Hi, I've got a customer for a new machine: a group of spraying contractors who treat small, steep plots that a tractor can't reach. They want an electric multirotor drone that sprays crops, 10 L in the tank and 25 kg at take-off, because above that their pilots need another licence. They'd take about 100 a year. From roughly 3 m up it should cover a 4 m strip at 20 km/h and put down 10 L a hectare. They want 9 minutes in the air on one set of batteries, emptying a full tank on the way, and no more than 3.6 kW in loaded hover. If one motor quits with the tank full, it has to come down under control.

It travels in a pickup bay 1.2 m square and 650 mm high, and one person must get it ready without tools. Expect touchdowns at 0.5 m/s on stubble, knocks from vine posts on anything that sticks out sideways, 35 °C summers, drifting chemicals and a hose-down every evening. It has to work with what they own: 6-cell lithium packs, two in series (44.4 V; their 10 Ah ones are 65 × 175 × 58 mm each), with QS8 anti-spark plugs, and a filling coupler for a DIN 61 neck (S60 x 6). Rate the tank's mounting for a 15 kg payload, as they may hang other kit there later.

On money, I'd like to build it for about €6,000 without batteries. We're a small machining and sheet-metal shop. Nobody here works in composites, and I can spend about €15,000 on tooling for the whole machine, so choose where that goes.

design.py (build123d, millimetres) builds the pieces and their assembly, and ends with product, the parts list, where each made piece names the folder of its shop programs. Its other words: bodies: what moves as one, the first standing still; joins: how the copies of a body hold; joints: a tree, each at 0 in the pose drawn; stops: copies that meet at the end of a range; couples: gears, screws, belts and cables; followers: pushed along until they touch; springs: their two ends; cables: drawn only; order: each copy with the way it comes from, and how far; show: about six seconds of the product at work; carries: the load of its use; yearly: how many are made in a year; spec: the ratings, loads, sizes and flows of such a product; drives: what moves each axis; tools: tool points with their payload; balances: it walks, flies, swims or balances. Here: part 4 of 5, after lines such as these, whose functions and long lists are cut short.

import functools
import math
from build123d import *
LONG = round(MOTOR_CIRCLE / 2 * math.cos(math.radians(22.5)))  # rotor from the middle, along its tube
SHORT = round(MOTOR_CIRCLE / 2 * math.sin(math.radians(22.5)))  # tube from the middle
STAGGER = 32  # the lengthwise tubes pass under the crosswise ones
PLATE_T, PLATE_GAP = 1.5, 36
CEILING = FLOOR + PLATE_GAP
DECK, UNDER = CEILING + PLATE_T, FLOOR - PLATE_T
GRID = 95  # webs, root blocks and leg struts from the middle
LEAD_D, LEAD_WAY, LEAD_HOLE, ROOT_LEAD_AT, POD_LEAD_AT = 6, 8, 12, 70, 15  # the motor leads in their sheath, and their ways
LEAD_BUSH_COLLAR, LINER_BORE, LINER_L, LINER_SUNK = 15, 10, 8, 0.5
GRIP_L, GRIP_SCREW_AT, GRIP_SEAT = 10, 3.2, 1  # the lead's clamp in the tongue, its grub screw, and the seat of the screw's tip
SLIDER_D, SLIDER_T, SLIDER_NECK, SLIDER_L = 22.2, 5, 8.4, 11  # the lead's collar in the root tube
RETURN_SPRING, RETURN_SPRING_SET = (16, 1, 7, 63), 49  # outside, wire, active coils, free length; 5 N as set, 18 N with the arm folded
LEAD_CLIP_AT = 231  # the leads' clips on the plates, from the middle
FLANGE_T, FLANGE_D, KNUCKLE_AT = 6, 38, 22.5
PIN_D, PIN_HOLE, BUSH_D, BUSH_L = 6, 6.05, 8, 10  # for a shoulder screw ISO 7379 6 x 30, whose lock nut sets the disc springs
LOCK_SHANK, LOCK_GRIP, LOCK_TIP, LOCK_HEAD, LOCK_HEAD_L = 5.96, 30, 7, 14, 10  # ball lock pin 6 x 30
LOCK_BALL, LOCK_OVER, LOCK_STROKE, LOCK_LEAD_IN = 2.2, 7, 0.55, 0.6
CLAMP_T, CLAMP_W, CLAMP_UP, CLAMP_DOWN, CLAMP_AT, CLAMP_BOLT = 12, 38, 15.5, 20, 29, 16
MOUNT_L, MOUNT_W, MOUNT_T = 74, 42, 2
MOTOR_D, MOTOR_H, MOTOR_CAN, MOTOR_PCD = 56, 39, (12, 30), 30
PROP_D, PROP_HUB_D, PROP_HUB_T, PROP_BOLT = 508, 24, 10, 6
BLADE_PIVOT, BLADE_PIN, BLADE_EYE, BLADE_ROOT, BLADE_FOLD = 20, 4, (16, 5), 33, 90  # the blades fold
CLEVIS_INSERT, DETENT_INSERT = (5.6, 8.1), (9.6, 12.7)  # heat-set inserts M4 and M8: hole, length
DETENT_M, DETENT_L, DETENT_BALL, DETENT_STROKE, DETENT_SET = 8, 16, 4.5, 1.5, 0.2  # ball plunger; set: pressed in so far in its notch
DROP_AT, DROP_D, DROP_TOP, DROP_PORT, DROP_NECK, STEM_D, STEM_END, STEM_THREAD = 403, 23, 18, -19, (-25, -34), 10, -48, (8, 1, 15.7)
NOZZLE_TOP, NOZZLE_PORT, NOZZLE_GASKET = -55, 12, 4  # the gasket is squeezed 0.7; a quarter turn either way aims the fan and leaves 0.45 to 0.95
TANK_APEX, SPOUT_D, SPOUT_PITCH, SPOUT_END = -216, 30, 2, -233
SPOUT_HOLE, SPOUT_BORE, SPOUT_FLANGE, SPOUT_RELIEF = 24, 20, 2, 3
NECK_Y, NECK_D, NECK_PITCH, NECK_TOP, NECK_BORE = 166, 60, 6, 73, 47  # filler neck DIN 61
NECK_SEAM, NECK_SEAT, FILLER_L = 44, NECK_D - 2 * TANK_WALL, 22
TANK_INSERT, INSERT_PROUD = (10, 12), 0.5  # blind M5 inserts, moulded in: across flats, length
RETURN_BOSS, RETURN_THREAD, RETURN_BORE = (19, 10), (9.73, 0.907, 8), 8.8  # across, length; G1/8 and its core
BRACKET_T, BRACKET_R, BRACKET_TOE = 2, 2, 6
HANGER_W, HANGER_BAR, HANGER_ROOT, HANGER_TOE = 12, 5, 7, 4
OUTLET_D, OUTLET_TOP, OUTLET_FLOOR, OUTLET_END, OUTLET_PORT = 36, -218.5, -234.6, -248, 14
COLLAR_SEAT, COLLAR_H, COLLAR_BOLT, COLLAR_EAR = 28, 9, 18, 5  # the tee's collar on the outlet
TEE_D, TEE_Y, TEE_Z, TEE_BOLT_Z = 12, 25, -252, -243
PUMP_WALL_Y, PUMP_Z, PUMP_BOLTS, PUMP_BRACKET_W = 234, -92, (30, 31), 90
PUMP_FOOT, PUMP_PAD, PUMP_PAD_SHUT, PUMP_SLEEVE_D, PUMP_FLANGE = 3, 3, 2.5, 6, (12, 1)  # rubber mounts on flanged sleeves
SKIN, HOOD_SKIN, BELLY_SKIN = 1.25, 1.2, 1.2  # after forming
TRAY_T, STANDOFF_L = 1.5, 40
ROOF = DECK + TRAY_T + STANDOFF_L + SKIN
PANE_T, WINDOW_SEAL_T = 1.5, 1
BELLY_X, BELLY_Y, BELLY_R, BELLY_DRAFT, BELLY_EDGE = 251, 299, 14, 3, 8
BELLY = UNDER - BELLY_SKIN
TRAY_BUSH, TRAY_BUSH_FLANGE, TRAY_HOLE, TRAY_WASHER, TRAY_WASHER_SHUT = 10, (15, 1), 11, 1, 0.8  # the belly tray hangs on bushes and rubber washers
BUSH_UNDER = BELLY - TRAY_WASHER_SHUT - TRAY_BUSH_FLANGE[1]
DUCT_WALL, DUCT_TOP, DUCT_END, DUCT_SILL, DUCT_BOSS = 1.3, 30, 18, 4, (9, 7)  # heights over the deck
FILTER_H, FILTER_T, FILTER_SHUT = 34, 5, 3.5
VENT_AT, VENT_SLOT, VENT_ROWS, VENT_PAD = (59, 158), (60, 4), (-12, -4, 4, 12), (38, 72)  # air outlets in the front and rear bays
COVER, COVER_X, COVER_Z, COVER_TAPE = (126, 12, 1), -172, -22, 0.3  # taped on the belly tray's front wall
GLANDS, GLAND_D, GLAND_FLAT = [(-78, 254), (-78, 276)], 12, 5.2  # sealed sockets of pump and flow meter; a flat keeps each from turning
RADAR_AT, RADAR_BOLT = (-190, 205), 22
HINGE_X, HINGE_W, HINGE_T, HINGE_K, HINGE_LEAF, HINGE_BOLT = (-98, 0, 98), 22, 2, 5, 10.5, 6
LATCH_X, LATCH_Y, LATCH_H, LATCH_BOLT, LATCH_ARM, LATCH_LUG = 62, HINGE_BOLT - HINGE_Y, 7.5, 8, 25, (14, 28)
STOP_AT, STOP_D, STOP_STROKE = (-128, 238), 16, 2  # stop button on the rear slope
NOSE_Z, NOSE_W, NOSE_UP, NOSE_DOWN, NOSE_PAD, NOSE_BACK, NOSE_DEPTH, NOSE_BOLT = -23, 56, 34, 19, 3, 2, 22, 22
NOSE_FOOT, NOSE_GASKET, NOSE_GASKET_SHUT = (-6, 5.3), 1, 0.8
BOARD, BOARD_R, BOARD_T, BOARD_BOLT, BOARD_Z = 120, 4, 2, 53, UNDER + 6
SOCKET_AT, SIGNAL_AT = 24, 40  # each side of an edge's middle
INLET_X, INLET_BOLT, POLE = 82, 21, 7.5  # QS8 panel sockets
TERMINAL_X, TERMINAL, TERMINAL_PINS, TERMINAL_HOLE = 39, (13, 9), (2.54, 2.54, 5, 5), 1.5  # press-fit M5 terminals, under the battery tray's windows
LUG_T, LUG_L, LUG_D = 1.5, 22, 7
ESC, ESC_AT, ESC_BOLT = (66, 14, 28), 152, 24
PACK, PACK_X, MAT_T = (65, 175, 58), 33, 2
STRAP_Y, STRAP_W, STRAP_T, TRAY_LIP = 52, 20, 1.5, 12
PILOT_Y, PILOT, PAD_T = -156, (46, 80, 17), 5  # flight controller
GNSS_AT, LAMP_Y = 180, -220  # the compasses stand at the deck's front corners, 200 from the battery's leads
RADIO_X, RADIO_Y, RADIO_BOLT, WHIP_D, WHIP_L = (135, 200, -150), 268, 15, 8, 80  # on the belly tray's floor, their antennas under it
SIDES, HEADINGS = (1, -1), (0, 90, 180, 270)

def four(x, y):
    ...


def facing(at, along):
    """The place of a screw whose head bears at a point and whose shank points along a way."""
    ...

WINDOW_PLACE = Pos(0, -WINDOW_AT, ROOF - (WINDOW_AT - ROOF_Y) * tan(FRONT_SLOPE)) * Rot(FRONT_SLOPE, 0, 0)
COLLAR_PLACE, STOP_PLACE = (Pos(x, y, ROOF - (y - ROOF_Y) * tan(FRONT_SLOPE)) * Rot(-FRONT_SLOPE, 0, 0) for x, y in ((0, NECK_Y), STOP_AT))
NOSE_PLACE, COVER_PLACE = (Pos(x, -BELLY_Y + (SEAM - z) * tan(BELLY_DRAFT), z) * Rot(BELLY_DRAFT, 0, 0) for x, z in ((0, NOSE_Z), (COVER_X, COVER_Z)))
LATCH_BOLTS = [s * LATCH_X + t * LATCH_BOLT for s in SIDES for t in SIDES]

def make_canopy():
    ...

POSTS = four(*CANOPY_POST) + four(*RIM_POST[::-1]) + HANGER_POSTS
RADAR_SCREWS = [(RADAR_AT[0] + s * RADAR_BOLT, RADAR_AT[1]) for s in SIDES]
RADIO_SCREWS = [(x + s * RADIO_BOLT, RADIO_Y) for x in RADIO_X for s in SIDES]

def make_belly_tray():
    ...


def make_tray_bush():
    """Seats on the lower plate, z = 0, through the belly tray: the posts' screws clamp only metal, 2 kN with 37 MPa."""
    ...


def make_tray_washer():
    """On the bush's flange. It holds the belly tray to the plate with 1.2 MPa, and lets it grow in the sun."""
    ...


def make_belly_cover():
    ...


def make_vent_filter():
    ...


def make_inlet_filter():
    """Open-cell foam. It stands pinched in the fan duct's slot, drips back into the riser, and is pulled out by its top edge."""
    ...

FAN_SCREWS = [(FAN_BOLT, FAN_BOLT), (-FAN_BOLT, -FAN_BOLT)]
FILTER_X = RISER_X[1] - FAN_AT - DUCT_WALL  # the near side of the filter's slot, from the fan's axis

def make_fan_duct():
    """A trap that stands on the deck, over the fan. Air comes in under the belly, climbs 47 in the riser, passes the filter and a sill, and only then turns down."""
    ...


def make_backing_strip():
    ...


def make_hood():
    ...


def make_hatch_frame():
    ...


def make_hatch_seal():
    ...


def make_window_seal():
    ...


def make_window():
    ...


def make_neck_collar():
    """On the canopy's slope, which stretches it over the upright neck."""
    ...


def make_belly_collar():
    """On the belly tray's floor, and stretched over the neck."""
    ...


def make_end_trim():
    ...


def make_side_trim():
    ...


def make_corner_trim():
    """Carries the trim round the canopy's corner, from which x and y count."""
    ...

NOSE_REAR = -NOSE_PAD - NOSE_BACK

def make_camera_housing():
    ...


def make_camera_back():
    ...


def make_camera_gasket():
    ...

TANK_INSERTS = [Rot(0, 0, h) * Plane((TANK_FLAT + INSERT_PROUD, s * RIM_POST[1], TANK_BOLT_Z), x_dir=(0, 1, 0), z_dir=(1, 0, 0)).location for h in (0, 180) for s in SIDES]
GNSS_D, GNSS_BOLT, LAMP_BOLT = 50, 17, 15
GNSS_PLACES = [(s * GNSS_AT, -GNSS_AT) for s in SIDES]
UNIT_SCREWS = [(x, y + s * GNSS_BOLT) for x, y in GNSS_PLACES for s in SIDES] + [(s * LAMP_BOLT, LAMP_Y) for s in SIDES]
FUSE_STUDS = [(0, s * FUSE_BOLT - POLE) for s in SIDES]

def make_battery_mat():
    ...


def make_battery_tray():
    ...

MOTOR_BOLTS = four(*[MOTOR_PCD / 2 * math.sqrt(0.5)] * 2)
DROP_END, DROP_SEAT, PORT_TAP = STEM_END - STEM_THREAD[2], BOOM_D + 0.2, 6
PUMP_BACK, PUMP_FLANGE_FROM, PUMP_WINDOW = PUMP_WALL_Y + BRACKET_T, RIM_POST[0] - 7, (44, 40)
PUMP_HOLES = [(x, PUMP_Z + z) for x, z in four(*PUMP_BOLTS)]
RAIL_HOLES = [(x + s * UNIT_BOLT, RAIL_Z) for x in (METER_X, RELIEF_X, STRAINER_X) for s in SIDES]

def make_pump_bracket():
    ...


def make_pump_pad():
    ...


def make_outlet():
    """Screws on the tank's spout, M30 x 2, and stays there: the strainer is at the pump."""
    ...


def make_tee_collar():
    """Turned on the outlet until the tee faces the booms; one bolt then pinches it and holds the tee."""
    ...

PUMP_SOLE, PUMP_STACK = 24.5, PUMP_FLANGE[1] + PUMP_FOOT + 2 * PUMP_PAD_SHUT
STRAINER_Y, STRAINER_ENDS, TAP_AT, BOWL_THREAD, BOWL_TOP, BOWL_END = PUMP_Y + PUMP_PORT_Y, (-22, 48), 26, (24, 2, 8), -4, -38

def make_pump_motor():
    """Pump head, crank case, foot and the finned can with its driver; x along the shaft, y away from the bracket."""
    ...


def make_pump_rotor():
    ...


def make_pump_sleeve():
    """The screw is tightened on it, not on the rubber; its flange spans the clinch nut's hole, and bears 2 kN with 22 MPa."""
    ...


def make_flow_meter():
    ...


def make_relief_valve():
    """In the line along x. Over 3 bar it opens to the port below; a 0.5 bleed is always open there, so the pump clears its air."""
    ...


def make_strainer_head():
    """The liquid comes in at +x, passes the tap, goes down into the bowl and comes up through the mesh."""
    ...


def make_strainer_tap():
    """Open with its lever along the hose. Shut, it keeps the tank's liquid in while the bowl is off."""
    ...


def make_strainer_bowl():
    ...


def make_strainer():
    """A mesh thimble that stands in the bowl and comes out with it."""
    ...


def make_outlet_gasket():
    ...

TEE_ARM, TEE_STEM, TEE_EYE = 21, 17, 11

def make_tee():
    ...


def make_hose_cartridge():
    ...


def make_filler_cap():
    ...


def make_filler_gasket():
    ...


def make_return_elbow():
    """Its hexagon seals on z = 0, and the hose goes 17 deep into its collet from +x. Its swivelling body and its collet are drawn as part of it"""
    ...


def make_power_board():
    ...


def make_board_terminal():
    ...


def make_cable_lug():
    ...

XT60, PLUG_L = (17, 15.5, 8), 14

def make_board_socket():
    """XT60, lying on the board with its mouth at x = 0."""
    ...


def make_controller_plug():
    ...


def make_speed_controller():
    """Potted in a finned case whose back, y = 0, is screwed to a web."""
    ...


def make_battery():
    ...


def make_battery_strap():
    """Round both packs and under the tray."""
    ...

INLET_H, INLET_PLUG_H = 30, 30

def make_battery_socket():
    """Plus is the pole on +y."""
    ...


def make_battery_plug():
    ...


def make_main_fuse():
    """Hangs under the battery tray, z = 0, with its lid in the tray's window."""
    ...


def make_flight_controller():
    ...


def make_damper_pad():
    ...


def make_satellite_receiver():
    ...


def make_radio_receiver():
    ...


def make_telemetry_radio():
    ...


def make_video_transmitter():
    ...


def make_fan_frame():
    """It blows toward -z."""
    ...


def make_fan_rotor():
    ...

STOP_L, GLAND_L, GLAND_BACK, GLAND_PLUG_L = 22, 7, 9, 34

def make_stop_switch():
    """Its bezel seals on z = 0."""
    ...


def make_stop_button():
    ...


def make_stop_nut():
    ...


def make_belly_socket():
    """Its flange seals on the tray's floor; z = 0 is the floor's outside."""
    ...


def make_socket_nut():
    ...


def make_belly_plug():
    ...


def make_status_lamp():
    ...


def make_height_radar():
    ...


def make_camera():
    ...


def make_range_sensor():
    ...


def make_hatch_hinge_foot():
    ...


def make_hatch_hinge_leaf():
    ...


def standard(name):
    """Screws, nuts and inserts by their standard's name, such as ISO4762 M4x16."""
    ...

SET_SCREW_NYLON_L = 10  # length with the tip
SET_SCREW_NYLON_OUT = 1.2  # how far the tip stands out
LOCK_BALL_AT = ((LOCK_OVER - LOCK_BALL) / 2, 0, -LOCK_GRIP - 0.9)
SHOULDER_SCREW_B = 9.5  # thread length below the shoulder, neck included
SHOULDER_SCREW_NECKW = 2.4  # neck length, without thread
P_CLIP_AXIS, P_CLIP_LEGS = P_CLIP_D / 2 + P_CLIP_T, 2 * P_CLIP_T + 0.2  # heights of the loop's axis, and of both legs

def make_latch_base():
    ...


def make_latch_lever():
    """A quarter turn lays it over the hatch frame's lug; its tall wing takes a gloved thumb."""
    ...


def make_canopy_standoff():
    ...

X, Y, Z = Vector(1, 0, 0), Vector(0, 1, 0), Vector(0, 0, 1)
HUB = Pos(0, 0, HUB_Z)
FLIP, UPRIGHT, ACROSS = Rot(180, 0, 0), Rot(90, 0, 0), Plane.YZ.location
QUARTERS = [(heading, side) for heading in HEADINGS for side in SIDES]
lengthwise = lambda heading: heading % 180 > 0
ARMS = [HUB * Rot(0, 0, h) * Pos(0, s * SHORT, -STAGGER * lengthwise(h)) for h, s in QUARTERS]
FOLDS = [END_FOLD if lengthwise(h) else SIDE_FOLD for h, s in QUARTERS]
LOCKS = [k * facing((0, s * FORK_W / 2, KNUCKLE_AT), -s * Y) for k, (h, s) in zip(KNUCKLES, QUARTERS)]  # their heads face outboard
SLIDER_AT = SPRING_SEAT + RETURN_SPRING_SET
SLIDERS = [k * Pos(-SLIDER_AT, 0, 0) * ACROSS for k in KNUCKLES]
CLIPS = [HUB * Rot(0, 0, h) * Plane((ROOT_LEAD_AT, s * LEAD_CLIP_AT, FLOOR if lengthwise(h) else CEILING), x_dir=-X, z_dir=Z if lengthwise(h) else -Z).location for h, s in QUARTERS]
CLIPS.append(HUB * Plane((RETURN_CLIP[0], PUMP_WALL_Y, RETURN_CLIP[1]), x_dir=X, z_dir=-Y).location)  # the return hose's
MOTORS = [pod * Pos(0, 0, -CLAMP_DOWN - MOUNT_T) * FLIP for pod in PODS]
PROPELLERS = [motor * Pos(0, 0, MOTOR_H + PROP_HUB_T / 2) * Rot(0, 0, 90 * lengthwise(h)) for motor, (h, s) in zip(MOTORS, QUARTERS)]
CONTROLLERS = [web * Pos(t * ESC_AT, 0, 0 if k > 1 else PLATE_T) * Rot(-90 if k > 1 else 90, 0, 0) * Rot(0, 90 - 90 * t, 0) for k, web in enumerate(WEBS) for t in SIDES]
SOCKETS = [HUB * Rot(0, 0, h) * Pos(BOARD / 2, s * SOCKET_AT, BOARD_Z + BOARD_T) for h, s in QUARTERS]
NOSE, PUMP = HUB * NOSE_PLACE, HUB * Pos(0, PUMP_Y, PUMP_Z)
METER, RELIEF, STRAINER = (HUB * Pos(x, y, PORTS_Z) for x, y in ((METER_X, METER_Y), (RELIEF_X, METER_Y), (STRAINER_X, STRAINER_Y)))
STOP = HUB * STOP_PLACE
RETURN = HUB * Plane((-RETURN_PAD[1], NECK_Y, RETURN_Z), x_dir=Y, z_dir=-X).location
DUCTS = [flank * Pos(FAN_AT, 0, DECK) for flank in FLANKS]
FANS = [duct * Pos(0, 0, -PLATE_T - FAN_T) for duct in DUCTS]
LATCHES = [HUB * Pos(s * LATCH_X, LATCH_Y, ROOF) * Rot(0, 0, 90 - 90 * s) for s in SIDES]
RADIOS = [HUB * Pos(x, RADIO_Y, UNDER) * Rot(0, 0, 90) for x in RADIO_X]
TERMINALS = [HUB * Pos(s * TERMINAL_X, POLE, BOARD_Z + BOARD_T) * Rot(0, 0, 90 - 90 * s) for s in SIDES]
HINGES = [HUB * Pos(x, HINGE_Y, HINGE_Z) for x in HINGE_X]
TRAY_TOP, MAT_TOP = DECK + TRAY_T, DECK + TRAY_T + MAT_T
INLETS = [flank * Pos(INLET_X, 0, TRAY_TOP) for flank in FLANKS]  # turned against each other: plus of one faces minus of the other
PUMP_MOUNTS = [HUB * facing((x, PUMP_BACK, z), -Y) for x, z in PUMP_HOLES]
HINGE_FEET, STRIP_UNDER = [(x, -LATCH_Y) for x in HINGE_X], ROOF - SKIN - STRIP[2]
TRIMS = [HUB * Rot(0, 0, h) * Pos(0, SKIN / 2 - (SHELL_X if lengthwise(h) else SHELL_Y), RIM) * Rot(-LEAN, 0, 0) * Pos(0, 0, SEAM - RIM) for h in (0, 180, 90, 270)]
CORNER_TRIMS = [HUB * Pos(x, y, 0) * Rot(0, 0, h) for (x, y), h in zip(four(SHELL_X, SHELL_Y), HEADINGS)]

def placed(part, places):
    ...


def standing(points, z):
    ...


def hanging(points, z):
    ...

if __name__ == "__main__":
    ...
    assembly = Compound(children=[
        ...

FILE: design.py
        RETURN * Pos(0, 0, RETURN_BOSS[1]) * make_return_elbow(),  # Return elbow-1
        *placed(standard("ISO7089 M5"), [HUB * place * Pos(0, 0, HANGER_TOE) for place in TANK_INSERTS]),  # Tank washer
        *placed(standard("ISO7380 M5x12"), [HUB * place * Pos(0, 0, HANGER_TOE + 1) for place in TANK_INSERTS]),  # Tank bolt
        HUB * Pos(0, NECK_Y, NECK_TOP) * make_filler_cap(),  # Filler cap-1
        HUB * Pos(0, NECK_Y, NECK_TOP - 0.4) * make_filler_gasket(),  # Filler gasket-1
        HUB * Pos(0, 0, OUTLET_FLOOR) * make_outlet_gasket(),  # Outlet gasket-1
        HUB * make_outlet(),  # Outlet-1
        HUB * Pos(0, 0, OUTLET_END) * make_hose_cartridge(),  # Hose cartridge-1
        HUB * Pos(0, TEE_Y, TEE_Z) * make_tee(),  # Tee-1
        HUB * Pos(0, 0, TEE_BOLT_Z) * make_tee_collar(),  # Tee collar-1
        HUB * facing((COLLAR_BOLT, TEE_Y - TEE_D / 2 + TEE_EYE, TEE_BOLT_Z), -Y) * standard("ISO4762 M3x40"),  # Tee screw-1
        HUB * facing((COLLAR_BOLT, -COLLAR_EAR, TEE_BOLT_Z), Y) * standard("ISO10511 M3"),  # Tee nut-1
        HUB * make_pump_bracket(),  # Pump bracket-1
        *placed(standard("ISO7380 M4x16"), hanging(POSTS[4:6], BUSH_UNDER - BRACKET_T)),  # Bracket screw
        *placed(standard("CLINCH M4"), [HUB * facing((x, PUMP_WALL_Y, z), Y) for x, z in PUMP_HOLES + RAIL_HOLES]),  # Clinch nut
        *placed(make_pump_pad(), [m * Pos(0, 0, PUMP_FLANGE[1] + z + (PUMP_PAD_SHUT - PUMP_PAD) / 2) for z in (0, PUMP_PAD_SHUT + PUMP_FOOT) for m in PUMP_MOUNTS]),  # Pump pad
        *placed(make_pump_sleeve(), PUMP_MOUNTS),  # Pump sleeve
        *placed(standard("ISO7089 M4"), [m * Pos(0, 0, PUMP_STACK) for m in PUMP_MOUNTS]),  # Pump washer
        PUMP * make_pump_motor(),  # Pump motor-1
        PUMP * make_pump_rotor(),  # Pump rotor-1
        METER * make_flow_meter(),  # Flow meter-1
        RELIEF * make_relief_valve(),  # Relief valve-1
        STRAINER * make_strainer_head(),  # Strainer head-1
        STRAINER * Pos(TAP_AT, 0, 0) * make_strainer_tap(),  # Strainer tap-1
        STRAINER * make_strainer_bowl(),  # Strainer bowl-1
        STRAINER * make_strainer(),  # Strainer-1
        *placed(standard("ISO7380 M4x16"), [m * Pos(0, 0, PUMP_STACK + 0.8) for m in PUMP_MOUNTS]),  # Pump screw
        *placed(standard("ISO7380 M4x8"), [HUB * facing((x, PUMP_BACK + 3, z), -Y) for x, z in RAIL_HOLES]),  # Rail screw

        *placed(standard("STANDOFF M3x6"), standing(four(BOARD_BOLT, BOARD_BOLT), UNDER)),  # Board standoff
        HUB * Pos(0, 0, BOARD_Z) * make_power_board(),  # Power board-1
        *placed(standard("ISO7380 M3x6"), standing(four(BOARD_BOLT, BOARD_BOLT), BOARD_Z + BOARD_T)),  # Board screw
        *placed(make_board_socket(), SOCKETS),  # Board socket
        *placed(make_board_terminal(), TERMINALS),  # Board terminal
        *placed(make_cable_lug(), [t * Pos(0, 0, TERMINAL[1]) for t in TERMINALS]),  # Cable lug
        *placed(standard("ISO4762 M5x8"), [t * Pos(0, 0, TERMINAL[1] + LUG_T) for t in TERMINALS]),  # Terminal screw
        *placed(make_controller_plug(), SOCKETS),  # Controller plug
        *placed(make_speed_controller(), CONTROLLERS),  # Speed controller
        *placed(standard("ISO7380 M3x6"), [c * facing((s * ESC_BOLT, -PLATE_T, 0), Y) for c in CONTROLLERS for s in SIDES]),  # Controller screw
        HUB * Pos(0, PILOT_Y, DECK) * make_damper_pad(),  # Damper pad-1
        HUB * Pos(0, PILOT_Y, DECK + PAD_T) * make_flight_controller(),  # Flight controller-1
        *placed(make_satellite_receiver(), standing(GNSS_PLACES, DECK)),  # Satellite receiver
        RADIOS[0] * make_telemetry_radio(),  # Telemetry radio-1
        RADIOS[1] * make_radio_receiver(),  # Radio receiver-1
        RADIOS[2] * make_video_transmitter(),  # Video transmitter-1
        HUB * Pos(0, LAMP_Y, DECK) * Rot(0, 0, 90) * make_status_lamp(),  # Status lamp-1
        HUB * Pos(*RADAR_AT, BELLY) * FLIP * Rot(0, 0, 90) * make_height_radar(),  # Height radar-1
        *placed(standard("ISO7380 M3x6"), hanging(UNIT_SCREWS, CEILING) + hanging(four(INLET_X, INLET_BOLT), DECK) + standing(RADAR_SCREWS, UNDER) + hanging(RADIO_SCREWS, BELLY)),  # Unit screw
        *placed(make_fan_duct(), DUCTS),  # Fan duct
        *placed(make_inlet_filter(), [duct * Pos(FILTER_X + (FILTER_SHUT - FILTER_T) / 2, 0, DUCT_WALL + FILTER_H / 2) * ACROSS for duct in DUCTS]),  # Inlet filter
        *placed(make_fan_frame(), FANS),  # Fan frame
        *placed(make_fan_rotor(), FANS),  # Fan rotor
        *placed(standard("ISO7380 M3x25"), [fan * Pos(x, y, 0) * FLIP for fan in FANS for x, y in FAN_SCREWS]),  # Fan screw
        HUB * Pos(0, 0, DECK) * make_battery_tray(),  # Battery tray-1
        *placed(standard("STUD M3x10"), hanging(FUSE_STUDS, TRAY_TOP)),  # Fuse stud
        HUB * Pos(0, -POLE, DECK) * make_main_fuse(),  # Main fuse-1
        *placed(make_battery_socket(), INLETS),  # Battery socket
        *placed(make_battery_plug(), [inlet * Pos(0, 0, INLET_H) for inlet in INLETS]),  # Battery plug
        HUB * Pos(0, 0, TRAY_TOP) * make_battery_mat(),  # Battery mat-1
        *placed(make_battery(), standing([(PACK_X, 0), (-PACK_X, 0)], MAT_TOP)),  # Battery
        *placed(make_battery_strap(), standing([(0, STRAP_Y), (0, -STRAP_Y)], MAT_TOP)),  # Battery strap

        HUB * make_belly_tray(),  # Belly tray-1
        *placed(make_tray_bush(), standing(POSTS, UNDER)),  # Tray bush
        *placed(make_tray_washer(), standing(POSTS, BELLY - TRAY_WASHER_SHUT)),  # Tray washer
        HUB * COVER_PLACE * UPRIGHT * Pos(0, 0, COVER_TAPE) * make_belly_cover(),  # Belly cover-1
        *placed(make_vent_filter(), standing(four(*VENT_AT), UNDER)),  # Vent filter
        *placed(make_belly_socket(), hanging(GLANDS[:1], BELLY)),  # Pump socket
        *placed(make_belly_socket(), hanging(GLANDS[1:], BELLY)),  # Meter socket
        *placed(make_socket_nut(), hanging(GLANDS, BELLY)),  # Socket nut
        *placed(make_belly_plug(), hanging(GLANDS[:1], BELLY)),  # Pump plug
        *placed(make_belly_plug(), hanging(GLANDS[1:], BELLY)),  # Meter plug
        NOSE * make_camera_housing(),  # Camera housing-1
        NOSE * make_camera_back(),  # Camera back-1
        NOSE * Pos(0, NOSE_GASKET - NOSE_GASKET_SHUT, 0) * UPRIGHT * make_camera_gasket(),  # Camera gasket-1
        NOSE * make_camera(),  # Camera-1
        NOSE * make_range_sensor(),  # Range sensor-1
        *placed(standard("INSERT M3x6"), [NOSE * facing((s * NOSE_BOLT, NOSE_REAR, 0), -Y) for s in SIDES] + [h * facing((0, HINGE_K / 2, HINGE_BOLT), Y) for h in HINGES] + [duct * Pos(x, y, 0) * FLIP for duct in DUCTS for x, y in FAN_SCREWS]),  # Small insert
        *placed(standard("ISO7380 M3x12"), [NOSE * facing((s * NOSE_BOLT, BELLY_SKIN, 0), -Y) for s in SIDES]),  # Camera screw
        *placed(make_canopy_standoff(), standing(POSTS[:4], TRAY_TOP)),  # Canopy standoff
        HUB * make_canopy(),  # Canopy-1
        *placed(standard("ISO7380 M4x12"), standing(POSTS[:4], ROOF)),  # Canopy screw
        *placed(make_end_trim(), TRIMS[:2]),  # End trim
        *placed(make_side_trim(), TRIMS[2:]),  # Side trim
        *placed(make_corner_trim(), CORNER_TRIMS),  # Corner trim
        HUB * WINDOW_PLACE * make_window_seal(),  # Window seal-1
        HUB * WINDOW_PLACE * Pos(0, 0, WINDOW_SEAL_T) * make_window(),  # Window-1
        HUB * COLLAR_PLACE * make_neck_collar(),  # Neck collar-1
        HUB * Pos(0, NECK_Y, UNDER) * make_belly_collar(),  # Belly collar-1
        STOP * make_stop_switch(),  # Stop switch-1
        STOP * make_stop_button(),  # Stop button-1
        STOP * Pos(0, 0, -SKIN) * FLIP * make_stop_nut(),  # Stop nut-1
        HUB * Pos(0, 0, ROOF) * make_hatch_seal(),  # Hatch seal-1
        HUB * make_hatch_frame(),  # Hatch frame-1
        HUB * make_hood(),  # Hood-1
        *placed(make_hatch_hinge_foot(), HINGES),  # Hatch hinge foot
        *placed(make_hatch_hinge_leaf(), [h * Rot(-90, 0, 0) * Rot(0, 180, 0) for h in HINGES]),  # Hatch hinge leaf
        *placed(standard("ISO10642 M3x10"), standing(HINGE_FEET, ROOF + HINGE_T)),  # Hinge bolt
        *placed(make_backing_strip(), standing([(0, -LATCH_Y), (0, LATCH_Y)], STRIP_UNDER)),  # Backing strip
        *placed(standard("ISO10642 M3x8"), [h * facing((0, HINGE_K / 2 - HINGE_T, HINGE_BOLT), Y) for h in HINGES]),  # Hinge screw
        *placed(make_latch_base(), LATCHES),  # Latch base
        *placed(make_latch_lever(), LATCHES),  # Latch lever
        *placed(standard("ISO7380 M3x8"), hanging([(x, LATCH_Y) for x in LATCH_BOLTS], STRIP_UNDER)),  # Latch bolt
    ])


# ---------------------------------------------------------------- product

def at(place, x=0, y=0, z=0):
    return [round(v, 3) for v in (place * Pos(x, y, z)).position]


def way(place, direction):
    return [round(v, 5) for v in (place * Pos(direction)).position - place.position]


def some(name, first, last=None):
    return [f"{name}-{k}" for k in range(first, (last or first) + 1)]


def each(name, k, count):
    """The k-th set of count copies."""
    return some(name, (k - 1) * count + 1, k * count)


def rivet(k):
    return [f"Rivet-{k}", f"Rivet mandrel-{k}"]


def thread(male, d, pitch, start, end):
    return {"male": male, "d": d, "pitch": pitch, "from": list(start), "to": list(end)}


def made(name, material, finish, **more):
    return {name: {"folder": name.lower().replace(" ", "_"), "material": material, "finish": finish, **more}}


def bought(name, what, material, finish, grams, threads=(), **more):
    return {name: {"bought": what, "material": material, "finish": finish, "grams": grams, **({"threads": list(threads)} if threads else {}), **more}}


def m3_pair(bolt):
    return [thread(False, 3, 0.5, (0, s * bolt, 0), (0, s * bolt, 6)) for s in SIDES]


AL, AL_HARD, AL_BENT = "aluminium 6061-T6", "aluminium 7075-T6", "aluminium 5052-H32"
BLACK, RED, WHITE, PALE, GREY = "#18181b anodised", "#802532 anodised", "#f4f4f2 plastic", "#e9dfc2 plastic", "#8f8e89 plastic"
MOTOR = "brushless outrunner motor 4814, 170 KV, 12S, 30 A, IPX5, coated windings, magnets N42SH, shaft 6 in two sealed bearings 696"
PUMP_UNIT = "brushless motor 48 V 60 W with driver and diaphragm pump head, 5 L/min, 3.5 bar, IP67"
NOZZLE = "nozzle body M8x1 with diaphragm check valve, bayonet cap and 110-025 flat fan tip"  # 0.85 L/min at 2.2 bar
DETENT = "ball plunger M8 x 16, slot, stainless, 15 to 30 N"
GRUB = "set screw with nylon tip M5 x 10, socket 2.5"
HATCH_HINGE = "friction hinge 22 x 21 x 2, 0.3 N m, black aluminium"
LATCH = "quarter-turn lever latch with spring detents, 25 mm lever"
LOCK = "ball lock pin 6 x 30, button head, stainless"
PROP_CW, PROP_CCW = (f"folding carbon propeller 20 x 7.8, {sense}, friction pivots 0.05 N m" for sense in ("clockwise", "anticlockwise"))
LINE_STRAINER = "suction strainer with shut-off tap and screw bowl, 50 mesh, 8 mm push-in ports"
FAN_UNIT = "axial fan 60 x 60 x 15, 12 V 1.6 W, 28 m3/h, IP68"
STOP_UNIT = "latching push button 16 mm, red, IP67, 24 V 2 A, with nut"
RIVET = "blind rivet 3 x 6, dome, aluminium, grip 1.5 to 3.5"
FILLER = "vented tank cap DIN 61 (S60x6) with gasket"

pieces = {
    **made("Lower plate", AL, BLACK), **made("Upper plate", AL, BLACK), **made("Web", AL, BLACK), **made("Post", AL, RED), **made("Root block", AL, BLACK),
    **made("Side root tube", AL, BLACK), **made("End root tube", AL, BLACK), **made("Side arm tube", AL, BLACK), **made("End arm tube", AL, BLACK), **made("Hinge tongue", AL_HARD, BLACK),
    **made("Hinge fork", AL_HARD, BLACK), **made("Lead liner", "PA12", "black plastic"), **made("Lead clamp", "PA12", "black plastic"), **made("Lead collar", "PA12", "black plastic"),
    **made("Pod clamp", AL, RED), **made("Motor plate", AL, BLACK), **made("Spinner", AL, BLACK), **made("Lead bush", "PA12", "black plastic"),
    **made("Leg bracket", AL, BLACK), **made("Leg", AL_HARD, BLACK), **made("Skid lug", AL, BLACK), **made("Skid", AL_HARD, "aluminium"),
    **made("Boom clevis", "PA12", PALE), **made("Boom socket", "PA12", PALE), **made("Boom", AL, "aluminium"),
    **made("Nozzle drop", AL, BLACK, threads=[thread(True, *STEM_THREAD[:2], (0, 0, STEM_END - 2), (0, 0, DROP_END))]),
    **made("Tank", "HDPE", GREY), **made("Filler neck", "HDPE", GREY, threads=[thread(True, NECK_D, NECK_PITCH, (0, 0, NECK_TOP), (0, 0, NECK_TOP - FILLER_L))]),
    **made("Spout", "HDPE", GREY, threads=[thread(True, SPOUT_D, SPOUT_PITCH, (0, 0, SPOUT_END), (0, 0, TANK_APEX - SPOUT_FLANGE - SPOUT_RELIEF))]),
    **made("Tank hanger", AL, BLACK), **made("Backing strip", AL, BLACK), **made("Tee collar", "PA12", "#59606c plastic"), **made("Pump bracket", AL_BENT, BLACK), **made("Battery tray", AL_BENT, BLACK),
    **made("Outlet", "acetal (POM)", "#59606c plastic", threads=[thread(False, SPOUT_D, SPOUT_PITCH, (0, 0, OUTLET_TOP), (0, 0, SPOUT_END))]),
    **made("Canopy", "ASA", WHITE), **made("Belly tray", "ASA", WHITE), **made("Hood", "ASA", "#f1ede2 plastic"), **made("Hatch frame", "PA12", "black plastic"),
    **made("Hatch seal", "foam", "black rubber"), **made("Window seal", "rubber EPDM", "black rubber"), **made("Neck collar", "rubber EPDM", "black rubber"),
    **made("Window", "PC", "#d6d4bc plastic"), **made("End trim", "rubber EPDM", "#df6249 plastic"), **made("Side trim", "rubber EPDM", "#df6249 plastic"),
    **made("Camera housing", "PA12", WHITE), **made("Camera back", "PA12", WHITE), **made("Camera gasket", "rubber EPDM", "black rubber"),
    **made("Damper pad", "foam", "black rubber"), **made("Battery mat", "foam", "black rubber"), **made("Pump pad", "rubber EPDM", "black rubber"),
    **made("Corner trim", "PA12", "#df6249 plastic"), **made("Belly cover", "ASA", WHITE), **made("Fan duct", "PA12", "black plastic"),
    **made("Inlet filter", "foam", "#8f8e89 plastic"), **made("Vent filter", "foam", "#8f8e89 plastic"), **made("Notch seal", "foam", "black rubber"),
    **made("Power board", "FR4", "green plastic"), **made("Belly collar", "rubber EPDM", "black rubber"),
    **made("Tray bush", AL, BLACK), **made("Tray washer", "rubber EPDM", "black rubber"), **made("Return spring", "stainless steel 304", "stainless steel"),
    **made("Return boss", "HDPE", GREY, threads=[thread(False, *RETURN_THREAD[:2], (0, 0, RETURN_BOSS[1]), (0, 0, RETURN_BOSS[1] - RETURN_THREAD[2]))]),
    **bought("Motor base", MOTOR, AL_HARD, "aluminium", 28, [thread(False, 3, 0.5, (x, y, 0), (x, y, 5)) for x, y in MOTOR_BOLTS]),
    **bought("Motor stator", MOTOR, "electrical steel M270-35A", "steel", 86), **bought("Motor winding", MOTOR, "copper", "copper", 36),
    **bought("Bearing outer ring", MOTOR, "bearing steel 100Cr6", "steel", 2.7), **bought("Bearing inner ring", MOTOR, "bearing steel 100Cr6", "steel", 1.2),
    **bought("Motor shaft", MOTOR, "stainless steel 420", "stainless steel", 9), **bought("Shaft clip", MOTOR, "spring steel", "blackened steel", 0.3),
    **bought("Motor bell", MOTOR, AL_HARD, "aluminium", 20, [thread(False, 3, 0.5, (s * PROP_BOLT, 0, MOTOR_H), (s * PROP_BOLT, 0, MOTOR_H - 7.5)) for s in SIDES]),
    **bought("Motor can", MOTOR, "steel with NdFeB magnets", "black paint", 70),
    **bought("Propeller CW", PROP_CW, AL_HARD, BLACK, 16), **bought("Blade CW", PROP_CW, "carbon laminate", "#26262a plastic", 16),
    **bought("Propeller CCW", PROP_CCW, AL_HARD, BLACK, 16), **bought("Blade CCW", PROP_CCW, "carbon laminate", "#26262a plastic", 16),
    **bought("Lock pin", LOCK, "stainless steel 303", "stainless steel", 14), **bought("Lock ball", LOCK, "hardened stainless steel", "stainless steel", 0.04),
    **bought("Friction washer", "vulcanised fibre washer 12 x 6.2 x 1", "phenolic laminate", "#5a2a20 plastic", 0.1), **bought("Thrust bush", "flanged bush 6 x 8 x 10, flange 12 x 1", "sintered bronze", "bronze", 1.9),
    **bought("Pivot spring", "disc spring DIN 2093 A, 12.5 x 6.2 x 0.7, 660 N", "stainless spring steel 301", "stainless steel", 0.51, flexible=True),
    **bought("Pivot screw", "shoulder screw 6 x 30, M5, ISO 7379, 12.9", "alloy steel 12.9", "zinc steel", 10.4, [thread(True, 5, 0.8, (0, 0, -SHOULDER_SCREW_NECKW), (0, 0, -SHOULDER_SCREW_B))]),
    **bought("Pivot bush", "wrapped composite bush 6 x 8 x 10", "mild steel strip with sintered bronze and PTFE lining", "tin-plated steel", 1.65),

    **bought("Rivet", RIVET, "aluminium AlMg3.5", BLACK, 0.13, set=True), **bought("Rivet mandrel", RIVET, "mild steel", "zinc steel", 0.17, set=True),
    **bought("Tube plug", "ribbed tube end plug for tube dia. 25 x 1", "LDPE", "black plastic", 2.5), **bought("Skid cap", "rubber end cap over tube dia. 14", "rubber EPDM", "black rubber", 7),
    **bought("Detent body", DETENT, "stainless steel 303", "stainless steel", 4.8, [thread(True, DETENT_M, 1.25, (0, 0, -DETENT_L), (0, 0, 0))]), **bought("Detent ball", DETENT, "hardened stainless steel", "stainless steel", 0.37),
    **bought("Disc spring", "disc spring DIN 2093 A, 10 x 5.2 x 0.5, 325 N", "stainless spring steel 301", "stainless steel", 0.22, flexible=True),
    **bought("Grub screw", GRUB, "stainless steel 304", "stainless steel", 0.92, [thread(True, 5, 0.8, (0, 0, SET_SCREW_NYLON_OUT), (0, 0, SET_SCREW_NYLON_L))]), **bought("Grub tip", GRUB, "PA6", "white plastic", 0.01),
    **bought("Nozzle gasket", "flat sealing washer 8 x 4 x 4", "rubber FKM", "black rubber", 0.3), **bought("Pump sleeve", "flanged spacer sleeve 6 x 4.2 x 9, flange 12 x 1", "stainless steel 304", "stainless steel", 1.7),
    **bought("Boom sleeve", "spacer sleeve 10 x 5.1 x 8", "stainless steel 304", "stainless steel", 3.7),
    **bought("Clevis insert", "knurled heat-set insert M4 x 8.1, for a 5.6 hole", "brass C360", "brass", 1, [thread(False, 4, 0.7, (0, 0, 0), (0, 0, -CLEVIS_INSERT[1]))]),
    **bought("Detent insert", "knurled heat-set insert M8 x 12.7, for a 9.6 hole", "brass C360", "brass", 3.2, [thread(False, DETENT_M, 1.25, (0, 0, 0), (0, 0, -DETENT_INSERT[1]))]),
    **bought("Tube grommet", "rubber grommet for a 12 mm hole, 12 x 8, 1 mm panel", "rubber EPDM", "black rubber", 0.7, flexible=True),
    **bought("Hose fitting", "push-in fitting M5, 6 mm tube, straight, 10 bar", "stainless steel 316", "black plastic", 7, [thread(True, 5, 0.8, (0, 0, 0), (0, 0, -4))]),
    **bought("Nozzle body", NOZZLE, "PP-GF30", "black plastic", 22, [thread(False, *STEM_THREAD[:2], (0, 0, 0), (0, 0, -NOZZLE_PORT))]), **bought("Valve cap", NOZZLE, "PP-GF30", "black plastic", 9),
    **bought("Nozzle cap", NOZZLE, "acetal (POM)", "#3b2422 plastic", 10), **bought("Nozzle tip", NOZZLE, "acetal (POM)", "#3b2422 plastic", 2),
    **bought("Tank insert", "blind moulding insert M5, hexagon 10 x 12, knurled", "brass C360", "brass", 7, [thread(False, 5, 0.8, (0, 0, 0), (0, 0, 2 - TANK_INSERT[1]))]),
    **bought("Filler cap", FILLER, "PP", "black plastic", 23, [thread(False, NECK_D, NECK_PITCH, (0, 0, -FILLER_L), (0, 0, 0))]), **bought("Filler gasket", FILLER, "rubber FKM", "black rubber", 3),
    **bought("Outlet gasket", "flat gasket 30 x 20 x 2", "rubber FKM", "black rubber", 1.5), **bought("Relief valve", "relief valve 3 bar, 5 L/min, with 0.5 bleed, 6 mm push-in ports", "acetal (POM)", "black plastic", 22),
    **bought("Strainer head", LINE_STRAINER, "PP", "black plastic", 20, [thread(False, *BOWL_THREAD[:2], (0, 0, BOWL_TOP - BOWL_THREAD[2]), (0, 0, BOWL_TOP))]), **bought("Strainer tap", LINE_STRAINER, "PP", "#c0281e plastic", 2.5),
    **bought("Strainer bowl", LINE_STRAINER, "PP", "#deded8 plastic", 6, [thread(True, *BOWL_THREAD[:2], (0, 0, BOWL_TOP), (0, 0, BOWL_TOP - BOWL_THREAD[2]))]), **bought("Strainer", LINE_STRAINER, "stainless steel 316", "stainless steel", 3),
    **bought("Hose cartridge", "barbed push-in cartridge with O-ring for 8 mm tube, 14 mm bore", "acetal (POM)", "black plastic", 2), **bought("Tee", "push-in union tee, 6 mm tube, 10 bar", "acetal (POM)", "black plastic", 8),
    **bought("Pump motor", PUMP_UNIT, "aluminium A380", "black paint", 283), **bought("Pump rotor", PUMP_UNIT, "steel with NdFeB magnets", "steel", 105),
    **bought("Flow meter", "turbine flow meter 5 V, 0.3 to 6 L/min, 6 mm push-in ports", "acetal (POM)", "black plastic", 28),
    **bought("Board socket", "connector XT60PW-F, board socket, 30 A", "PA6", "#e0b21c plastic", 4), **bought("Controller plug", "connector XT60-M, cable plug, 30 A", "PA6", "#e0b21c plastic", 4),
    **bought("Speed controller", "brushless speed controller 40 A, 6 to 12S, sensorless, potted", AL, RED, 48, [thread(False, 3, 0.5, (s * ESC_BOLT, 0, 0), (s * ESC_BOLT, 6, 0)) for s in SIDES]),
    **bought("Flight controller", "flight controller 5 V 3 W with two supply inputs, stop input, inertial unit, barometer and data recorder", "ABS", "#30343c plastic", 62),
    **bought("Satellite receiver", "GNSS receiver with compass, 5 V 0.4 W", "ABS", "white plastic", 30, m3_pair(GNSS_BOLT)),
    **bought("Telemetry radio", "telemetry radio 5 V 1 W with whip antenna", "ABS", "black plastic", 27, m3_pair(RADIO_BOLT)), **bought("Radio receiver", "radio control receiver 2.4 GHz, 5 V 0.5 W, with whip antenna", "ABS", "black plastic", 19, m3_pair(RADIO_BOLT)),
    **bought("Video transmitter", "video transmitter 5.8 GHz, 12 V 3 W, with whip antenna", AL, BLACK, 24, m3_pair(RADIO_BOLT)),
    **bought("Fan frame", FAN_UNIT, "PBT-GF30", "black plastic", 24), **bought("Fan rotor", FAN_UNIT, "PBT-GF30", "black plastic", 17),
    **bought("Stop switch", STOP_UNIT, "PA6", "black plastic", 7, [thread(True, STOP_D, 1, (0, 0, 0), (0, 0, -12))]), **bought("Stop button", STOP_UNIT, "PA6", "#c0281e plastic", 1),
    **bought("Stop nut", "panel nut M16 x 1", "brass C360", "nickel", 2.8, [thread(False, STOP_D, 1, (0, 0, 0), (0, 0, 3))]), **bought("Socket nut", "panel nut M12 x 1", "brass C360", "nickel", 1.2, [thread(False, GLAND_D, 1, (0, 0, 0), (0, 0, 2.5))]),
    **{name: piece for unit, kind in (("Pump", "3 pins, 60 V 3 A"), ("Meter", "4 pins, 30 V 3 A")) for name, piece in {
        **bought(f"{unit} socket", f"circular connector M8, panel socket, {kind}, IP67", "brass C360", "nickel", 7, [thread(True, GLAND_D, 1, (0, 0, -BELLY_SKIN), (0, 0, GLAND_L)), thread(False, 8, 1, (0, 0, GLAND_L), (0, 0, 0))]),
        **bought(f"{unit} plug", f"circular connector M8, cable plug, {kind}, IP67", "TPU", "black plastic", 5, [thread(True, 8, 1, (0, 0, 1), (0, 0, GLAND_L))])}.items()},
    **bought("Board terminal", "press-fit power terminal M5, 13 x 13, 25 pins, 250 A", "brass C360", "tin-plated steel", 12, [thread(False, 5, 0.8, (0, 0, TERMINAL[1]), (0, 0, 1))]),
    **bought("Cable lug", "crimp cable lug M5, 10 mm2", "copper", "tin-plated steel", 4),
    **bought("Status lamp", "status lamp and buzzer module 5 V 1 W", "PC", "white plastic", 10, m3_pair(LAMP_BOLT)), **bought("Height radar", "radar altimeter 24 GHz, 12 V 1.5 W, IP67", "PC", "black plastic", 48, m3_pair(RADAR_BOLT)),
    **bought("Camera", "camera module 12 V 1.5 W, 26 x 26", "ABS", "black plastic", 18), **bought("Range sensor", "laser range sensor 5 V 0.5 W, 12 m", "PC", "#4b4b4e plastic", 11),
    **bought("Battery", "lithium polymer battery pack 6S 22.2 V 10 Ah, 15C and 30C for 10 s, with protection board and thermistor", "lithium polymer", "#27303f plastic", 1360),
    **bought("Battery socket", "connector QS8, panel socket, 110 A, 300 A for 10 s", "PA6", "black plastic", 22, m3_pair(INLET_BOLT)), **bought("Battery plug", "connector QS8-S, anti-spark plug, 110 A, 300 A for 10 s", "PA6", "black plastic", 22),
    **bought("Main fuse", "MIDI fuse 150 A, 58 V, in a holder with a lid", "PA6-GF30 V0", "black plastic", 36),
    **bought("Battery strap", "webbing strap 20 x 500 with buckle", "fabric", "black fabric", 12),
    **bought("Return elbow", "push-in elbow G1/8, 6 mm tube, swivelling, FKM seals, 10 bar", "acetal (POM)", "black plastic", 6, [thread(True, *RETURN_THREAD[:2], (0, 0, 0), (0, 0, -6))]),
    **bought("P-clip", "nylon P-clip 6 mm, 10 wide, M4, black", "PA6", "black plastic", 0.65, flexible=True), **bought("Lead tie", "cable tie 2.5 x 100, nylon, 80 N", "PA6", "black plastic", 0.3, flexible=True),
    **bought("Hose grommet", "quick-fit grommet with a cone, 10 mm hole, 7 mm bore, 8 mm panel", "rubber EPDM", "black rubber", 0.7),
    **bought("Canopy standoff", "hexagon standoff M4 x 40, male-female, aluminium", AL, RED, 4.5, [thread(True, 4, 0.7, (0, 0, 0), (0, 0, -10)), thread(False, 4, 0.7, (0, 0, STANDOFF_L), (0, 0, STANDOFF_L - 13))]),
    **bought("Hatch hinge foot", HATCH_HINGE, AL, BLACK, 2), **bought("Hatch hinge leaf", HATCH_HINGE, AL, BLACK, 1.4),
    **bought("Latch base", LATCH, "PA6-GF30", "black plastic", 4, [thread(False, 3, 0.5, (s * LATCH_BOLT, 0, 0), (s * LATCH_BOLT, 0, 6.5)) for s in SIDES]), **bought("Latch lever", LATCH, "PA6-GF30", "black plastic", 3),
    **{name: {"bought": size, "finish": "stainless steel"} for size, names in {
        "ISO7380 M4x12": ["Post screw", "Canopy screw", "Clip screw"], "ISO4762 M4x16": ["Pinch screw", "Lug screw"], "ISO4762 M4x45": ["Block bolt"], "ISO10511 M4": ["Block nut", "Clip nut"], "ISO2338 3x6": ["Root dowel"], "ISO2338 3x10": ["Pod dowel"],
        "ISO4762 M3x40": ["Pod bolt", "Tee screw"], "ISO4762 M3x6": ["Motor screw"], "ISO4762 M3x20": ["Propeller screw"], "ISO7380 M4x16": ["Leg screw", "Clevis screw", "Bracket screw", "Pump screw"], "ISO7380 M3x25": ["Skid bolt", "Fan screw"],
        "ISO4762 M5x40": ["Boom pivot bolt"], "ISO7089 M5": ["Boom washer", "Tank washer"], "ISO10511 M5": ["Boom pivot nut", "Pivot nut"], "ISO7380 M3x20": ["Boom bolt"], "ISO10511 M3": ["Small nut", "Skid nut", "Tee nut"],
        "ISO7380 M4x20": ["Hanger screw"], "ISO7089 M4": ["Pump washer", "Hanger washer", "Clip washer"], "ISO7380 M4x8": ["Rail screw"], "STUD M3x10": ["Fuse stud"], "ISO7380 M5x12": ["Tank bolt"], "CLINCH M4": ["Clinch nut"], "STANDOFF M3x6": ["Board standoff"],
        "ISO4035 M8x1": ["Nozzle nut"], "ISO4762 M5x8": ["Terminal screw"], "ISO7380 M3x8": ["Latch bolt"], "ISO4026 M3x10": ["Lead clamp screw"],
        "ISO7380 M3x6": ["Board screw", "Controller screw", "Unit screw"], "ISO7380 M3x12": ["Camera screw"], "ISO10642 M3x8": ["Hinge screw"], "ISO10642 M3x10": ["Hinge bolt"]}.items() for name in names},
    "Small insert": {"bought": "INSERT M3x6"},
}


def lead(d, finish, corners, radius=None, place=HUB):
    """A cable or hose along straights, bent at each corner. A corner is (x, y, z), or (body, place, x, y, z)."""
    radius = radius or 3.3 * d
    corners = [c if len(c) > 3 else ("frame", place, *c) for c in corners]
    points = [Vector(at(*c[1:])) for c in corners]
    heads = [(b - a).normalized() for a, b in zip(points, points[1:])]
    through = [(corners[0][0], points[0], heads[0])]
    for c, p, a, b in zip(corners[1:], points[1:], heads, heads[1:]):
        half = math.radians(a.get_angle(b)) / 2
        reach = radius * math.tan(half)
        if half > 0.5:
            marks = [(p - a * reach, a), (p + (b - a).normalized() * (radius / math.cos(half) - radius), (a + b).normalized()), (p + b * reach, b)]
        else:
            marks = [(p - a * reach, a), (p + b * reach, b)] if half > 0.01 else [(p, b)]
        through += [(c[0], q, v) for q, v in marks if (q - through[-1][1]).dot(v) > 0.5]
    if (points[-1] - through[-1][1]).length < 0.5:
        through.pop()
    through.append((corners[-1][0], points[-1], heads[-1]))
    return {"d": d, "finish": finish, "through": [[body, [round(v, 2) for v in p], [round(v, 4) for v in head]] for body, p, head in through]}


def service_loop(end, side):
    """Corners of the long helix to which a lead is heat-set in its root tube, up to the collar at end. It gives 45 mm at least; a fold takes 35."""
    start = ROOT_LEAD_AT + 26
    count = int((end - start - LOOP_RUN_OUT) / LOOP_STEP)
    radii = [OFF_AXIS, LOOP_R - 0.6, *[LOOP_R] * (count - 2), LOOP_R - 1]
    return [(start + k * LOOP_STEP, side * r * math.cos(k * math.pi / 2), r * math.sin(k * math.pi / 2)) for k, r in enumerate(radii)] + [(start + count * LOOP_STEP + LOOP_RUN_OUT, 0, 0)]


def put(copies, place, direction, travel, **more):
    return {"put": [copies] if isinstance(copies, str) else copies, "from": way(place, direction), "travel": travel, **more}


def group(name, first, *steps):
    return {"group": name, "steps": [{"put": [first] if isinstance(first, str) else first}, *steps]}


bodies, joints, stops, followers, couples, springs, drives, joins, cables = {"frame": []}, [], [], [], [], [], [], [], []
arm_order, clip_order, grommet_order, propeller_order = [], [], {}, []
LOCK_OUT = LOCK_GRIP + LOCK_TIP + 1  # with the arm folded, the pin is kept in the fork
MID, OFF_AXIS, LEAD_BEND = -STAGGER / 2, 8.2, 3 * LEAD_D + 0.2
LEAD_DRAW = round(math.radians(KNUCKLE_AT), 2)  # of lead, for each degree of the fold
LOOP_R, LOOP_STEP, LOOP_RUN_OUT = 11.4, 15.3, 28  # the service loop's corners, four to a turn
ROOT_TUBES = [f"{name} root tube-{k}" for k in (1, 2) for name in ("Side", "End")]
ARM_KINDS = [(name, k + j) for k in (1, 3) for name in ("Side", "End") for j in (0, 1)]


def parked(k):
    """Rotor k with its hub across the arm and both blades folded toward the hinge. Side arms fold first, then the booms, then the end arms.
    For the road, a foam holder from the carrying case is slipped over each pair of blades; it doesn't fly."""
    heading, side = QUARTERS[k - 1]
    turn, first = (0, -BLADE_FOLD) if lengthwise(heading) else (side * 90, side * BLADE_FOLD)
    return {f"rotor {k}": turn, f"blade {2 * k - 1}": first, f"blade {2 * k}": -first}


for k, (arm, fold, (kind, nth), (heading, side)) in enumerate(zip(ARMS, FOLDS, ARM_KINDS, QUARTERS), 1):
    one = lambda *names: [f"{name}-{k}" for name in names]
    fixed = one("Motor base", "Motor stator", "Motor winding") + each("Bearing outer ring", k, 2)
    turning = one("Motor shaft", "Shaft clip", "Motor bell", "Motor can") + each("Bearing inner ring", k, 2)
    sense = "CW" if side > 0 else "CCW"
    propeller, blades = f"Propeller {sense}-{(k + 1) // 2}", each(f"Blade {sense}", (k + 1) // 2, 2)
    root_tube_copy, arm_tube_copy = ROOT_TUBES[(heading // 90 + side - 1) % 4], f"{kind} arm tube-{nth}"
    lock, released = LOCKS[k - 1], {f"release {k}": LOCK_STROKE}
    bodies[f"arm {k}"] = (one("Hinge tongue", "Pivot bush", "Tube plug", "Motor plate", "Lead bush", "Pod dowel", "Lead clamp", "Lead clamp screw") + [arm_tube_copy, f"Lead liner-{k + 16}"] + rivet(k + 8)
                          + each("Pod clamp", k, 2) + each("Pod bolt", k, 4) + each("Motor screw", k, 4) + fixed)
    bodies[f"rotor {k}"] = turning + [propeller, f"Spinner-{k}"] + each("Propeller screw", k, 2)
    bodies[f"lock pin {k}"], bodies[f"lock ball {k}"], bodies[f"lead collar {k}"] = one("Lock pin"), one("Lock ball"), one("Lead collar", "Lead tie")
    joints += [
        {"name": f"lock {k}", "type": "slide", "on": "frame", "moves": f"lock pin {k}", "at": at(lock), "axis": way(lock, Z), "range": [0, LOCK_OUT], "comes_out": True, "after": released,
         "holds_by": one("Lock ball", "Hinge fork")},
        {"name": f"release {k}", "type": "slide", "on": f"lock pin {k}", "moves": f"lock ball {k}", "at": at(lock, *LOCK_BALL_AT), "axis": way(lock, -X), "range": [0, LOCK_STROKE], "holds_by": one("Lock ball", "Lock pin")},
        {"name": f"fold {k}", "type": "hinge", "on": "frame", "moves": f"arm {k}", "at": at(arm, fold, 0, -KNUCKLE_AT), "axis": way(arm, Y), "range": [0, 90],
         "after": {**released, f"lock {k}": LOCK_OUT, **parked(k)}, "holds_by": one("Friction washer", "Hinge tongue")},
        {"name": f"lead {k}", "type": "slide", "on": "frame", "moves": f"lead collar {k}", "at": at(SLIDERS[k - 1]), "axis": way(arm, X), "range": [0, math.ceil(90 * LEAD_DRAW * 10) / 10]},
        {"name": f"rotor {k}", "type": "hinge", "on": f"arm {k}", "moves": f"rotor {k}", "at": at(MOTORS[k - 1], z=MOTOR_H / 2), "axis": [0, 0, 1]}]
    couples.append({"follows": f"lead {k}", "drive": f"fold {k}", "ratio": LEAD_DRAW, "cable": True})
    springs.append({"copy": f"Return spring-{k}", "from": [f"lead collar {k}", at(SLIDERS[k - 1])], "to": ["frame", at(SLIDERS[k - 1], z=RETURN_SPRING_SET)]})
    for n, copy, s in zip((2 * k - 1, 2 * k), blades, SIDES):
        bodies[f"blade {n}"] = [copy]
        joints.append({"name": f"blade {n}", "type": "hinge", "on": f"rotor {k}", "moves": f"blade {n}", "at": at(PROPELLERS[k - 1], s * BLADE_PIVOT), "axis": [0, 0, 1],
                       "range": [-BLADE_FOLD, BLADE_FOLD], "holds_by": [copy, propeller]})
        stops += [{"joint": f"blade {n}", "at": t * BLADE_FOLD, "between": [copy, propeller]} for t in SIDES]
    stops += [{"joint": f"fold {k}", "at": angle, "between": one("Hinge tongue", "Hinge fork")} for angle in (0, 90)] + [{"joint": f"lock {k}", "at": 0, "between": one("Lock pin", "Hinge fork")}]
    drives.append({"joint": f"rotor {k}", "by": one("Motor stator", "Motor can"), "rated": 0.9, "peak": 1.6, "speed": 5800 * 6, "brake": False})  # 0.056 N m an ampere; loaded hover takes 0.83 N m, full thrust 1.57
    joins += [[f"Hinge fork-{k}", root_tube_copy, "glue"], [f"Hinge tongue-{k}", arm_tube_copy, "glue"], one("Pivot bush", "Hinge tongue") + ["press"], [f"Tube plug-{k}", arm_tube_copy, "press"],
              *[[clamp, arm_tube_copy, "clamp"] for clamp in each("Pod clamp", k, 2)], [f"Root block-{k}", ROOT_TUBES[heading // 90 - 1], "clamp"], [f"Pod dowel-{k}", f"Pod clamp-{2 * k}", "press"],
              *[[f"Lead liner-{n}", f"Hinge fork-{k}", "glue"] for n in (k, k + 8)], [f"Lead liner-{k + 16}", f"Hinge tongue-{k}", "glue"], one("Lead tie", "Lead collar") + ["tie"], one("Friction washer", "Hinge fork") + ["glue"],
              one("Lead bush", "Motor plate") + ["glue"], [f"Tube grommet-{k}", root_tube_copy, "snap"], [f"Board socket-{k}", "Power board-1", "solder"],
              one("Controller plug", "Board socket") + ["press"]]  # plugged in, and held by its contacts' springs
    rise, inboard = (-MID if lengthwise(heading) else MID), lambda r: side * (r - SHORT)
    esc_end, esc_x, pod_x = ESC_AT + ESC[0] / 2, GRID - (PLATE_T + ESC[1]) / 2, LONG - POD_LEAD_AT
    clip_z, collar_x = math.copysign(P_CLIP_AXIS - CEILING, rise), fold - SLIDER_AT
    in_hub = [(esc_x, inboard(esc_end - 5), rise), (esc_x, inboard(esc_end + 8), rise), (ROOT_LEAD_AT, inboard(LEAD_CLIP_AT - 13), clip_z), (ROOT_LEAD_AT, inboard(LEAD_CLIP_AT + 8), clip_z),
              (ROOT_LEAD_AT, inboard(BELLY_X - 1), 0), (ROOT_LEAD_AT, side * OFF_AXIS, 0)]
    in_root = service_loop(collar_x - SLIDER_L - 3, side) + [(f"lead collar {k}", arm, collar_x, 0, 0), (fold - LINER_L / 2, 0, 0)]
    in_arm = [(fold + GRIP_SCREW_AT, 0, 0), (fold + 40, 0, 0), (fold + 90, 0, OFF_AXIS), (pod_x, 0, OFF_AXIS), (pod_x, 0, -CLAMP_DOWN - MOUNT_T - 7)]
    esc_face = side * (GRID - ESC[1] - PLATE_T / 2)
    cables += [
        lead(LEAD_D, "black rubber", in_hub + in_root + [(f"arm {k}", arm, *p) for p in in_arm], LEAD_BEND, arm),
        lead(6, "red rubber", [(BOARD / 2 + PLUG_L, side * SOCKET_AT, BOARD_Z + BOARD_T + 4), (GRID + 5, side * SOCKET_AT, -20), (ESC_AT - 8, side * 64, MID), (ESC_AT - 8, esc_face, MID)], place=HUB * Rot(0, 0, heading)),
        lead(2, "white rubber", [(BOARD / 2 - 2, side * SIGNAL_AT, BOARD_Z + BOARD_T + 2), (ESC_AT - 24, side * SIGNAL_AT, MID - 8), (ESC_AT - 24, esc_face, MID - 8)], place=HUB * Rot(0, 0, heading))]
    clip, to_window = CLIPS[k - 1], [way(arm, -side * Y * 40), way(arm, Z * 50)]
    clip_order += [{"put": one("P-clip"), "path": to_window}, put(f"Clip screw-{k}", clip, -Z, 15), *[{"put": [copy], "path": [way(clip, Z * 9), *to_window]} for copy in one("Clip washer", "Clip nut")]]
    if kind == "Side":
        joins.append([f"Notch seal-{nth}", root_tube_copy, "glue"])
        arm_order.append(put(f"Notch seal-{nth}", arm, X, 70))
    arm_order += [
        group(f"tongue {k}", f"Hinge tongue-{k}", put(f"Pivot bush-{k}", arm, Y, 30), put(f"Lead liner-{k + 16}", arm, X, 15), put(f"Lead clamp-{k}", arm, -X, 20), put(f"Lead clamp screw-{k}", arm, Y, 15)),
        group(f"hinge {k}", f"Hinge fork-{k}", put(f"Lead liner-{k}", arm, X, 15), put(f"Lead liner-{k + 8}", arm, -X, 15), put(f"Friction washer-{k}", arm, -Z, 20), {"put": one("Thrust bush"), "path": [way(arm, -Y * BUSH_L), way(arm, -Z * 20)]},
              put(f"@tongue {k}", arm, X, 30), *[put(disc, arm, Y, 10) for disc in each("Pivot spring", k, 4)], put(f"Pivot screw-{k}", arm, Y, 45), put(f"Pivot nut-{k}", arm, -Y, 12)),
        group(f"locked hinge {k}", one("Lock pin", "Lock ball"), put(f"@hinge {k}", lock, -Z, 45, aside={f"Lock ball-{k}": way(lock, -X * LOCK_STROKE)})),  # the pin stands in a nest, on its button
        group(f"motor {k}", f"Motor plate-{k}", put(fixed + turning, arm, -Z, 20), put(each("Motor screw", k, 4), arm, Z, 15), put(f"Lead bush-{k}", arm, Z, 15)),
        group(f"folding arm {k}", arm_tube_copy, put(f"@locked hinge {k}", arm, -X, 40), put(rivet(k + 8), arm, Z, 15), put(f"Tube plug-{k}", arm, X, 20),
              put(f"Pod clamp-{2 * k}", arm, X, 90), put(f"Pod dowel-{k}", arm, -Z, 15), put(f"Pod clamp-{2 * k - 1}", arm, X, 30), put(f"@motor {k}", arm, -Z, 30), put(each("Pod bolt", k, 4), arm, -Z, 60)),
        # The lead is threaded through arm, hinge, spring and collar on the bench, and goes into the root tube ahead of them.
        group(f"collar {k}", f"Lead collar-{k}", {"put": one("Lead tie"), "in_place": "tied"}), put(f"@collar {k}", arm, X, 100), put(f"Return spring-{k}", arm, X, 85),
        put(f"@folding arm {k}", arm, X, 40), put(rivet(k), arm, Z, 15)]
    propeller_order.append(put([propeller, *blades], HUB, -Z, 30))
    grommet_order.setdefault(root_tube_copy, []).append(put(f"Tube grommet-{k}", arm, -side * Y, 8))

# The side root tubes slide through their blocks in the frame; the end ones are set up on the bench and go in from the side, under the belly tray's flange.
side_tube_order, end_tube_order = [], []
for k, (copy, arm) in enumerate(zip(ROOT_TUBES, ARMS[::2]), 1):
    blocks = each("Root block", k % 4 + 1, 2)
    joins.append([f"Root dowel-{k}", blocks[1], "press"])
    fixing = [put(f"Root dowel-{k}", arm, Y, 12), put(each("Pinch screw", k % 4 + 1, 2), arm, Y, 25), *grommet_order[copy]]
    if k % 2:
        side_tube_order += [put(copy, arm, X, 800), *fixing]
    else:
        end_tube_order += [group(f"end tube {k // 2}", copy, put(blocks[0], arm, -X, 310), put(blocks[1], arm, X, 310), *fixing), put(f"@end tube {k // 2}", arm, Y, 110)]

leg_order, boom_order = [], []
